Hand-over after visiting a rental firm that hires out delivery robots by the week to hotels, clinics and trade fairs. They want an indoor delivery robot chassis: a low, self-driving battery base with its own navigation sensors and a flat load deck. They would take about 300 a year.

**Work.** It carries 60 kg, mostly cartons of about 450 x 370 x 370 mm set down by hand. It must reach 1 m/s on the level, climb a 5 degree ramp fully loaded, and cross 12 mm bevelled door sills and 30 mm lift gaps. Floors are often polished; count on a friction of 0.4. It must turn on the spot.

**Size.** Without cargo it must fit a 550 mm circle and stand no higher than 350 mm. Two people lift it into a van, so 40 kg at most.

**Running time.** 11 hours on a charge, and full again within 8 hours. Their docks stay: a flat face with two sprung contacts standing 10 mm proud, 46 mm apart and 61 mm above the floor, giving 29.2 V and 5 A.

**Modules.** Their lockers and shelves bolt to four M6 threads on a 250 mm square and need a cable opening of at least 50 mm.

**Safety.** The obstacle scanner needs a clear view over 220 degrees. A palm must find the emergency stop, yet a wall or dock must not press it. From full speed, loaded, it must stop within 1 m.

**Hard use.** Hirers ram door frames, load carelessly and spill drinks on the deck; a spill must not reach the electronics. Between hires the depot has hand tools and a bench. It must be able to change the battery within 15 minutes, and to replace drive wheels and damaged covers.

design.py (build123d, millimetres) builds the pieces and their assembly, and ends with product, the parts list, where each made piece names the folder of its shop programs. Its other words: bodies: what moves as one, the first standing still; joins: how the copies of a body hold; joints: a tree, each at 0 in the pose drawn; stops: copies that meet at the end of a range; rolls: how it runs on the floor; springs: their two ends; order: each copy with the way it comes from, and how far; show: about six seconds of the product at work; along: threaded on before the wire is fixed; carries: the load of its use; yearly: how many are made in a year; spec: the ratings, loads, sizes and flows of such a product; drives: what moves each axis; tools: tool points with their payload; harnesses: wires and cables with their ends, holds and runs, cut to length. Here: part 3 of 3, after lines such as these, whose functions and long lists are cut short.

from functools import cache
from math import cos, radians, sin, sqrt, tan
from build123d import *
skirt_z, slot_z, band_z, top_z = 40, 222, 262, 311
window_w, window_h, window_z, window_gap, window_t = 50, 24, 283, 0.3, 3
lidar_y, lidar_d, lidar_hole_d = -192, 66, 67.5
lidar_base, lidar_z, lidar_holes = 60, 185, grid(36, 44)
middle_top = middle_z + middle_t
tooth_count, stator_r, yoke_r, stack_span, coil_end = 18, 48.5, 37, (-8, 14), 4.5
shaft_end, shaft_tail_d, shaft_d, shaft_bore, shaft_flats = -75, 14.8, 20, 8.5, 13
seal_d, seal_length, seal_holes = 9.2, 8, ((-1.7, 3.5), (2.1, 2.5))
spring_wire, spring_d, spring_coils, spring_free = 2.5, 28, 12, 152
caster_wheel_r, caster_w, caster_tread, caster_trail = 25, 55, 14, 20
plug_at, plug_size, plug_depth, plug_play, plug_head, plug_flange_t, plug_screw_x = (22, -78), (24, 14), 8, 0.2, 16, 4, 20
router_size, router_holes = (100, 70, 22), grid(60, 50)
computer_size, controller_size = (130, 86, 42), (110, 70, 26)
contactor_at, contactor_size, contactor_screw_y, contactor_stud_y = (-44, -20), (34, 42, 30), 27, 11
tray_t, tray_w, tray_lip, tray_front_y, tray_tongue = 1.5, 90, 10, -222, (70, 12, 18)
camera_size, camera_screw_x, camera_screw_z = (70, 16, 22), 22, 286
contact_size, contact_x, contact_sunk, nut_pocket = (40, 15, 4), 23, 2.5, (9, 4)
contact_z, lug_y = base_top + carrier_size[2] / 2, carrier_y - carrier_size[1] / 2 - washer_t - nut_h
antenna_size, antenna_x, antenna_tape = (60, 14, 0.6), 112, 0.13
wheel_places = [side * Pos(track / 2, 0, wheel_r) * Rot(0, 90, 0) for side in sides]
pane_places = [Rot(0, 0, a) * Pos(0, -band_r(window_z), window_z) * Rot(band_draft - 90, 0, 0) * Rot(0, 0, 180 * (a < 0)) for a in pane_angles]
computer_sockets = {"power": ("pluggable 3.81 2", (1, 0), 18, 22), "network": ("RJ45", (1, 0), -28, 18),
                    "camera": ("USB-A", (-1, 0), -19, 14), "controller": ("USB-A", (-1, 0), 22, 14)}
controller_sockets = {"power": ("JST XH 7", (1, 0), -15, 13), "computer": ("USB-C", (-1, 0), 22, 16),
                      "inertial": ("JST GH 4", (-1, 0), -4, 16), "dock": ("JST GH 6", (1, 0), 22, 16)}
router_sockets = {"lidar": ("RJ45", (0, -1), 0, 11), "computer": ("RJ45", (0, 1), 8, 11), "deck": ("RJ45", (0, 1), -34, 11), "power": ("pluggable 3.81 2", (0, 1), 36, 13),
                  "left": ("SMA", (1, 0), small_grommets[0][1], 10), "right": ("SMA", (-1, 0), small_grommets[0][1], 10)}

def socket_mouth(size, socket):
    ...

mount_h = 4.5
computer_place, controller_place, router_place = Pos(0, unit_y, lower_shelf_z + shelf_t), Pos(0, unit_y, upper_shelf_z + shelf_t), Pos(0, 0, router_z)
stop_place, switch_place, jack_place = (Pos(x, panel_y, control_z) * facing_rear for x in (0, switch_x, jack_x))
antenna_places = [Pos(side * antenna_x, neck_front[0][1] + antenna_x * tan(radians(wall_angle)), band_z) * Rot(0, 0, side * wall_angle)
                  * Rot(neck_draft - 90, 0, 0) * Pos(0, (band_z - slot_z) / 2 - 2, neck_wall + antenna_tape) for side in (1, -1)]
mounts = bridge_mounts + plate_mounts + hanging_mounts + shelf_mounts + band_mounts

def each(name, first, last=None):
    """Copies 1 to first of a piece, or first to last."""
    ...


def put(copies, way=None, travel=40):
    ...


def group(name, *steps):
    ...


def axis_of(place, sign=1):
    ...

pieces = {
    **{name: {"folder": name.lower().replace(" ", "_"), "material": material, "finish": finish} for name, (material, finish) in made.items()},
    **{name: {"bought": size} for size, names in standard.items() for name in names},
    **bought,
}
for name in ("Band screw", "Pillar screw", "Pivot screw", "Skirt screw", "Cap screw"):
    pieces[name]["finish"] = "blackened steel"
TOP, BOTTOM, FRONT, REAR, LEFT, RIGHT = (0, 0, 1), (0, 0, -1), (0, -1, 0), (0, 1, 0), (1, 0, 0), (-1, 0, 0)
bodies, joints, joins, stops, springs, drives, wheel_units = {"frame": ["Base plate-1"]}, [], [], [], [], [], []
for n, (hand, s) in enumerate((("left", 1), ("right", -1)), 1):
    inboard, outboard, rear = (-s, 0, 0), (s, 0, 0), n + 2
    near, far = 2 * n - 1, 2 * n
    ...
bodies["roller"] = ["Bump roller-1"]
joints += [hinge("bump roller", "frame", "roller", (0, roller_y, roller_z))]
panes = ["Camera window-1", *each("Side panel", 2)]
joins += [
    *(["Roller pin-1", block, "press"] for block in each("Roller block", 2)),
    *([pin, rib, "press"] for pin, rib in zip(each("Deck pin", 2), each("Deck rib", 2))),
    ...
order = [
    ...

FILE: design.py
    group("middle", put("Middle plate-1"), put(each("Standoff", 5, 10), BOTTOM), put(each("Large grommet", 4) + each("Small grommet", 3), TOP),
          put(each("Post", 4), TOP), put(each("Post screw", 4), BOTTOM), put(each("Drum spacer", 6), TOP), put(each("Spacer screw", 6), BOTTOM),
          put(["Power board-1", "Inertial board-1"], TOP), put(each("Board screw", 5, 10), TOP), put("Contactor-1", TOP), put(each("Contactor screw", 2), TOP),
          put(each("Stop spacer", 2), BOTTOM), put(each("Strut screw", 3, 4), TOP), put(each("Bump stop", 2), BOTTOM),
          put("Battery plug-1", TOP, 60), put(each("Plug screw", 2), TOP), put(each("Tie mount", 5, 12), TOP), put(each("Tie mount", 13, 14), BOTTOM)),
    # The bump stops enter the springs first; the plate is then held down on the pillars until its screws are in
    put(each("Arm spring", 2), TOP), put("@middle", TOP, spring_free), put(each("Pillar screw", 9, 16), TOP), put(each("Strut screw", 2), TOP),
    put("@lidar", TOP), put(each("Cradle screw", 4), TOP, 70), put(each("Terminal nut", 2), FRONT, 12),
    *(group(f"bracket {n}", put(f"Cover bracket-{n}"), put(f"Bracket nut-{n}", TOP)) for n in range(1, 7)),
    group("drum", put("Drum-1"), put(each("Port lens", 3), REAR, 20), put(each("Port lens", 4, 5), FRONT, 20), *(put(f"@bracket {n}", BOTTOM, 50) for n in range(1, 7))),
    put("@drum", TOP, 250), put(each("Skirt screw", 6), BOTTOM), put(each("Floor screw", 2), TOP),
    group("controls", put("Rear panel-1"), put(["Stop button-1", "Power switch-1", "Charge socket-1"], REAR),
          put(["Stop button nut-1", "Power switch nut-1", "Charge socket nut-1"], FRONT)),
    put("@controls", TOP, 80), put(each("Panel screw", 4), TOP, 80),
    group("neck", put("Neck-1"), *(put(f"Antenna-{n}", axis_of(place), 20) for n, place in enumerate(antenna_places, 1))),
    put("@neck", TOP, 60), put(each("Floor screw", 3, 6), TOP, 60),
    group("band", put("Band-1"), *(put(f"Window ledge-{n}", axis_of(place), 20) for n, place in enumerate(pane_places, 1)),
          *(put(pane, axis_of(place, -1), 20) for pane, place in zip(panes, pane_places)), put(each("Band spacer", 6), TOP, 50), put(each("Band screw", 6), BOTTOM),
          put("Tie mount-16", TOP, 50)),
    put("@band", TOP),
    group("top frame", put("Camera tray-1"), put(each("Standoff", 11, 14), BOTTOM), put("Depth camera-1", FRONT), put(each("Camera screw", 2), REAR),
          put("Interface board-1", TOP), put(each("Board screw", 11, 14), TOP), put(each("Deck rib", 2), TOP), put(each("Tray screw", 4), BOTTOM), put(each("Deck pin", 2), TOP)),
    # The rib screws stay slack until the deck has set the ribs
    put("@top frame", TOP, 60), put(each("Rib screw", 4), TOP, 50),
    group("deck", put("Deck-1"), put(each("Payload nut", 4) + each("Cover nut", 4), BOTTOM), {**put("Rim seal-1"), "in_place": "wound"}),
    put("@deck", TOP), put(each("Deck screw", 10), TOP), put(each("Rim screw", 6), TOP),
    put("Cover seal-1", TOP), put("Deck cover-1", TOP), put(each("Cover screw", 4), TOP),
    put("Load tray-1", TOP), put(each("Load tray screw", 4), TOP),
    # Nothing is live until the battery goes in; the front casters are swung round to let it pass
    group("hatch", put("Battery hatch-1"), put(each("Hatch pin", 2), BOTTOM), put(each("Battery foot", 2), TOP), put("Battery-1", TOP)),
    {**put("@hatch", BOTTOM, 170), "aside": dict.fromkeys(each("Caster wheels", 2), [0, -2 * caster_trail, 0])}, put(each("Hatch screw", 4), BOTTOM),
    put("Carton-1", TOP),
]

# Electrics
# Rails:  BAT      battery, 25.6 V, 17 A, 20 A fuse on AWG12; charged at 29.2 V 5 A from the pads or the socket, each behind its own diode, through a 7 A fuse
#         VM       BAT through the contactor, 12 A, to the driver's two bridges; precharged from LOOP, and held to about 32 V by a chopper and its resistor
#         VSW      BAT through a 7 A fuse and the power switch; it feeds the converters, PAYLOAD (3 A, through a 5 A fuse) and CONTROL
#         CONTROL  VSW through a 2 A fuse: the stop loop and the driver's own 12, 5 and 3.3 V, which stay on in a stop
#         +12V     converter, 3 A: computer, router, and the lidar behind a 0.75 A resettable fuse
#         +5V      converter, 3 A: motion controller and inertial board; the dock board gets +3V3 from the controller
# Stop:   CONTROL - stop button (Rear panel) - jumper or the payload's button (Deck supply) - LOOP - contactor coil (Coil); the driver reads LOOP and COIL (Driver link).
#         When LOOP opens, the driver brakes at 1.2 m/s2, which the tyres hold at a friction of 0.4: 0.7 m from 1.2 m/s. A capacitor holds COIL up meanwhile. After 0.8 s
#         a comparator blocks both bridges and drops two relays, whose resting contacts short the phases; then the contactor cuts VM. The computer stays on.
#         Any loss of power drops the relays too: 220 N per m/s as far as the tyres grip, 0.6 m from full speed. There is no holding brake, so it can be pushed slowly when off.
# Dock:   the front ports and the lidar find it; the robot turns and backs in on the dock board's two receivers and range sensor, until DOCKED reports the pads live
# Motors: driver J2 and J3 (Left and Right phases, 6.3 A, 11.3 A peak); their Hall latches and encoders: driver J4 and J5 (Left and Right sensors)
# Lidar: router (Lidar network, Lidar supply).  Camera: computer (Camera).  Infrared ports: driver J7 (Ports).  Gyroscope: controller (Inertial).
# Rear receivers and range sensor: controller (Dock sensors).
plugs = {
    "battery": ("GND", "BAT"), "motor feed": ("GND", "VBAT"), "coil": ("COIL", "GND"), "pads": ("PADS", "GND"),
    "rear panel": ("SWITCH", "VSW", "CONTROL", "STOP", "CHARGE", "GND"), "deck": ("PAYLOAD", "STOP", "CANH", "GND", "LOOP", "CANL"),
    "controller": ("+5V", "GND", "CANH", "CANL", "GAUGE", "STOPPED", "DOCKED"), "driver": ("CONTROL", "GND", "CANH", "CANL", "LOOP", "COIL"),
    "computer": ("+12V", "GND"), "router": ("+12V", "GND"), "lidar": ("LIDAR", "GND"),
    "inertial": ("+5V", "GND", "SCL", "SDA"), "ports": ("+3V3", "GND", "IR1", "IR2", "IR3", "LAMP"), "dock": ("+3V3", "GND", "IR4", "IR5", "SCL", "SDA"),
}


def motor_plug(hand):
    return [f"{hand}_{phase}" for phase in "UVW"]


def sensor_plug(hand=None):
    return ["+5V", "GND", *(f"{hand}_{line}" if hand else line for line in ("H1", "H2", "H3", "A", "B"))]


def header(board, ref, **more):
    return {"board": board if "-" in board else f"{board} board-1", "ref": ref, **more}


def terminal(copy, by, at, out, place=Pos(), **more):
    start = (place * Pos(*at)).position
    way = (place * Pos(*at) * Pos(*out)).position - start
    return {"on": copy, "by": by, "at": [round(v, 3) for v in start], "out": [round(v, 4) for v in way], **more}


def socket(copy, name):
    place, size, sockets = {"Computer-1": (computer_place, computer_size, computer_sockets), "Router-1": (router_place, router_size, router_sockets),
                            "Motion controller-1": (controller_place, controller_size, controller_sockets)}[copy]
    by, (x, y), *_ = sockets[name]
    return terminal(copy, by, socket_mouth(size, sockets[name]), (x, y, 0), place, row=[-y, x, 0])


def tie(n, bundle, **more):
    place = mounts[n - 1] * Pos(0, 0, mount_h + bundle / 2 + 0.2)
    return {"tie": f"Tie mount-{n}", "at": list(place.position), "along": list(place.x_axis.direction), **more}


def straight(nets, size, amps):
    """Pin to pin; amps flow in the supply wires only."""
    signal = iter(("yellow", "green", "blue", "white", "grey"))
    supply = {"GND": "black", "BAT": "red", "PAYLOAD": "red", "CONTROL": "red", "+12V": "orange", "LIDAR": "orange", "+5V": "red", "+3V3": "red"}
    return [[net, f"a.{pin}", f"b.{pin}", f"{size} {supply.get(net) or next(signal)}", amps if net in supply else 0.1] for pin, net in enumerate(nets, 1)]


def loom(name, after, a, b, via, wires, cover=None, **holds):
    run = ["a", *via, "b"]
    return {"name": name, "after": after, "ends": {"a": a, "b": b}, "holds": holds, "runs": [{"via": run, "cover": cover} if cover else run], "wires": wires}


def ready_made(name, after, a, b, via, kind, d, **holds):
    return {"name": name, "after": after, "ends": {"a": a, "b": b}, "holds": holds, "runs": [["a", *via, "b"]], "cables": [{"kind": kind, "d": d, "from": "a", "to": "b"}]}


FRAMED = "Cradle screw-4"
harnesses = []
for n, (hand, s, wheel) in enumerate(zip(("Left", "Right"), (1, -1), wheel_places), 1):
    def inside(*point):
        return list((wheel * Pos(*point)).position)

    def sealed(hole):
        return {"by": f"Lead seal-{n}", "at": inside(0, seal_holes[hole][0], shaft_end + seal_length / 2), "along": [1, 0, 0], "after": f"Lead seal-{n}"}

    late = {"after": "@front rack", "fitted_in_place": True}
    harnesses += [
        loom(f"{hand} phases", f"Sensor screw-{2 * n}", terminal(f"Winding-{n}", "lead", (0, 0.5 - yoke_r, stack_span[0] - 3), (0, 1, 0), wheel, row=[0, 0, 1], pitch=1.8),
             header("Driver", f"J{1 + n}", **late),
             [97, inside(0, -22, -10), inside(0, -10, -8), inside(0, -2, -16), "seal", 105, [s * 89, 4 - 2 * s, 84], [s * 86, 2, 114], "tie", 115, [s * 104, -100, 106]],
             [[net, f"a.{pin}", f"b.{pin}", f"AWG18 PTFE {colour}", 6.3] for pin, (net, colour) in enumerate(zip(motor_plug(hand[0]), ("yellow", "green", "blue")), 1)],
             seal=sealed(0), tie=tie(2 * n - 1, 3.6, after="@bridge")),
        loom(f"{hand} sensors", f"Sensor board-{n}", header(f"Sensor board-{n}", "J1", out=[s, 0, 0]), header("Driver", f"J{3 + n}", **late),
             [92, inside(0, 16, -5), inside(0, 7, -7), inside(0, 2, -16), "seal", 132, [s * 89, 16, 88], [s * 86, 12, 132], "tie", 170, [s * 76, -140, 142]],
             straight([a if a == b else f"{a}>{b}" for a, b in zip(sensor_plug(), sensor_plug(hand[0]))], "AWG28 PTFE", 0.1),
             seal=sealed(1), tie=tie(2 * n, 2.5, after="@bridge")),
        ready_made(f"{hand} antenna", FRAMED, socket("Router-1", hand.lower()),
                   terminal(f"Antenna-{n}", "U.FL", (0, 0, antenna_size[2]), (0, 0, 1), antenna_places[n - 1], exit=[s * v for v in antenna_places[n - 1].x_axis.direction]),
                   [170, [s * 84, 15, 198], [s * 100, 16, 226], [s * 138, 10, 242], [s * 156, -14, 244], "tape", 38], "coax RG178", 1.8,
                   tape={"by": "tape", "on": "Neck-1", "at": list((antenna_places[n - 1] * Pos(s * 40, 0, 1)).position),
                         "along": list(antenna_places[n - 1].x_axis.direction), "after": "@neck"}),
    ]

stud_z = middle_top + contactor_size[2]
harnesses += [
    loom("Battery lead", FRAMED, terminal("Battery plug-1", "lead", (plug_at[0], plug_at[1] + plug_size[1] / 2, middle_top + 10), REAR, row=list(RIGHT), pitch=7),
         header("Power", "J1", keyed="male shell"), [54, "tie", 61], straight(plugs["battery"], "AWG12 silicone", 17), tie=tie(5, 9.2)),
    {"name": "Motor feed", "after": FRAMED,
     "ends": {"a": header("Power", "J2", keyed="female shell"), "b": header("Driver", "J1"),
              "in": terminal("Contactor-1", "ring M4", (contactor_at[0], contactor_at[1] + contactor_stud_y, stud_z), REAR, row=list(TOP)),
              "out": terminal("Contactor-1", "ring M4", (contactor_at[0], contactor_at[1] - contactor_stud_y, stud_z), FRONT, row=list(TOP))},
     "holds": {"y": {"at": [-22, -78, 205], "along": [0, 0, 1]}},
     "runs": [["a", 47, "in"], ["a", 135, [-22, -5, 218], [-20, -58, 226], "y"], ["out", 60, [-32, -68, 227], "y"], ["y", 115, [-22, -95, 180], [-12, -118, 160], "b"]],
     "wires": [["VBAT", "a.2", "in.1", "AWG12 silicone red", 12], ["VM", "out.1", "b.2", "AWG12 silicone red", 12], ["GND", "a.1", "b.1", "AWG12 silicone black", 12]]},
    loom("Coil", FRAMED, terminal("Contactor-1", "lead", (contactor_at[0] - 9, contactor_at[1] + contactor_size[1] / 2, middle_top + 18), REAR, row=[1, 0, 0], pitch=2),
         header("Power", "J5"), [80, [-56, 45, 232]], straight(plugs["coil"], "AWG24", 0.1), "twisted"),
    {"name": "Charging pads", "after": FRAMED,
     "ends": {"a": header("Power", "J4"),
              **{end: terminal(f"Pad nut-{n + 2}", "ring M4", (x, lug_y, contact_z), TOP, row=list(FRONT))
                 for n, (end, x) in enumerate((("plus", contact_x), ("minus", -contact_x)), 1)}},
     "holds": {"tie": tie(15, 4.6), "y": {"at": [0, 216, 112], "along": [0, 0, 1]}},
     "runs": [["a", 140, [12, 148, 234], [0, 168, 200], [0, 195, 180], "tie", 41, "y"], ["y", 49, "plus"], ["y", 49, "minus"]],
     "wires": [["PADS", "a.1", "plus.1", "AWG18 silicone red", 5], ["GND", "a.2", "minus.1", "AWG18 silicone black", 5]]},
    {"name": "Rear panel", "after": "Panel screw-4",
     "ends": {"a": header("Power", "J3"),
              "switch": terminal("Power switch-1", "solder", (0, 0, -32), BOTTOM, switch_place, row=[1, 0, 0], pitch=7),
              "stop": terminal("Stop button-1", "solder", (0, 0, -34), BOTTOM, stop_place, row=[1, 0, 0], pitch=7),
              "jack": terminal("Charge socket-1", "solder", (0, 0, -13), BOTTOM, jack_place, row=[1, 0, 0], pitch=3.5)},
     "runs": [["a", 91, [-22, 136, 244], "switch"], ["a", 82, [0, 136, 248], "stop"], ["a", 115, [24, 140, 250], "jack"]],
     "wires": [["SWITCH", "a.1", "switch.1", "AWG18 silicone red", 5], ["VSW", "a.2", "switch.2", "AWG18 silicone orange", 5],
               ["CONTROL", "a.3", "stop.1", "AWG22 yellow", 0.1], ["STOP", "a.4", "stop.2", "AWG22 white", 0.1],
               ["CHARGE", "a.5", "jack.1", "AWG18 silicone red", 5], ["GND", "a.6", "jack.2", "AWG18 silicone black", 5]]},

    loom("Driver link", FRAMED, header("Power", "J11"), header("Driver", "J6"),
         [100, [37, 75, 234], "near", 75, "tie", 255, [45, -104, 212], [44, -122, 198], [30, -140, 165], [-35, -175, 135]], straight(plugs["driver"], "AWG24", 0.1), "twisted", near=tie(10, 4.2), tie=tie(6, 4.2)),
    loom("Ports", "Port screw-2", header("Port", "J1"), header("Driver", "J7"), [80, [34, -210, 130]], straight(plugs["ports"], "AWG28", 0.1)),
    loom("Dock sensors", "Port screw-4", header("Dock", "J1"), socket("Motion controller-1", "dock"),
         [135, [38, 224, 160], [48, 200, 176], [76, 186, 168]], straight(plugs["dock"], "AWG28", 0.1), "twisted"),
    loom("Lidar supply", FRAMED, terminal("Lidar-1", "lead", (12, lidar_y + lidar_base / 2, 211), REAR, row=[1, 0, 0], pitch=1.5), header("Power", "J9"),
         [42, "near", 150, [43, -84, 214], [52, -45, 216], "tie", 75, [50, 45, 226]], straight(plugs["lidar"], "AWG24", 0.3), "twisted", near=tie(11, 2.8), tie=tie(7, 2.8)),
    loom("Computer supply", FRAMED, header("Power", "J7"), socket("Computer-1", "power"),
         [225, [88, 128, 238], [114, 136, 200], [112, 165, 128]], straight(plugs["computer"], "AWG22", 1.3), "twisted"),
    loom("Controller link", FRAMED, header("Power", "J6"), socket("Motion controller-1", "power"),
         [180, [86, 115, 238], [109, 131, 200], [96, 137, 160]], straight(plugs["controller"], "AWG24", 0.4), "twisted"),
    loom("Router supply", FRAMED, header("Power", "J8"), socket("Router-1", "power"),
         [165, [78, 144, 234], [104, 138, 200], [85, 128, 184], "tie", 75], straight(plugs["router"], "AWG22", 0.4), "twisted", tie=tie(13, 3.1)),
    loom("Inertial", FRAMED, header("Inertial", "J1"), socket("Motion controller-1", "inertial"),
         [140, [-16, 12, 244], [-62, 14, 240], "near", 45, "tie", 155, [-95, 120, 216], [-104, 138, 198], [-92, 148, 162]], straight(plugs["inertial"], "AWG28", 0.1), "twisted", near=tie(12, 2), tie=tie(9, 2)),
    loom("Deck supply", FRAMED, header("Power", "J10"), header("Interface", "J1", after="Rib screw-4"), [120, [68, 75, 244], [92, 60, 263], [84, 49, 286]],
         straight(plugs["deck"], "AWG20 silicone", 3), "twisted"),
    ready_made("Lidar network", FRAMED, terminal("Lidar-1", "lead", (0, lidar_y + lidar_base / 2, 190), REAR), socket("Router-1", "lidar"), [110], "Cat6 slim", 3.8),
    ready_made("Computer network", "Pillar screw-6", socket("Router-1", "computer"), socket("Computer-1", "network"),
               [70, "tie", 165, [108, 96, 172], [126, 116, 130]], "Cat6 slim", 3.8, tie=tie(14, 3.8, after=FRAMED)),
    ready_made("Controller USB", "Pillar screw-6", socket("Motion controller-1", "computer"), socket("Computer-1", "controller"), [105, [-118, 174, 128]], "USB cable", 3.5),
    ready_made("Deck network", FRAMED, socket("Router-1", "deck"), header("Interface", "J2", after="Rib screw-4"),
               [280, [-60, 98, 178], [-96, 124, 178], [-109, 130, 200], [-102, 100, 238], [-92, 56, 270]], "Cat6 slim", 3.8),
    ready_made("Camera", FRAMED, socket("Computer-1", "camera"),
               terminal("Depth camera-1", "USB-C", (-camera_size[0] / 2, tray_front_y - camera_size[1] / 2, window_z), (-1, 0, 0), row=[0, 0, 1], after="Rib screw-4"),
               [220, [-120, 137, 130], [-115, 138, 200], [-114, 112, 222], "tie", 255, [-98, 15, 225], [-90, -25, 264], [-85, -70, 272], "near", 90],
               "USB cable", 3.5, tie=tie(8, 3.5), near=tie(16, 3.5, after="Rib screw-4")),
]

payload_kg = 60

show = [
    {"move": {"roll": 600}, "seconds": 2.5},
    {"move": {f"swivel {n}": 180 for n in range(1, 5)}, "seconds": 1},
    {"move": {"roll": 0}, "seconds": 2.5},
]

product = {
    "name": "Indoor delivery robot chassis",
    "yearly": 300,
    "pieces": pieces,
    "bodies": bodies,
    "joins": joins,
    "joints": joints,
    "stops": stops,
    "springs": springs,
    "drives": drives,
    "tools": [{"on": "Deck-1", "at": [0, 0, top_z], "payload_kg": payload_kg}],
    "carries": [{"on": ["Deck-1"], "newtons": 10 * payload_kg}],
    "rolls": {"along": [0, -1, 0], "wheels": [["left wheel", "Tyre-1"], ["right wheel", "Tyre-2"], *([f"caster wheel {n}", f"Caster wheels-{n}"] for n in range(1, 5))]},
    "order": order,
    "harnesses": harnesses,
    "show": show,
    "spec": {"grams": 36000, "volts": 25.6, "watts": 50, "run_hours": 11},
}
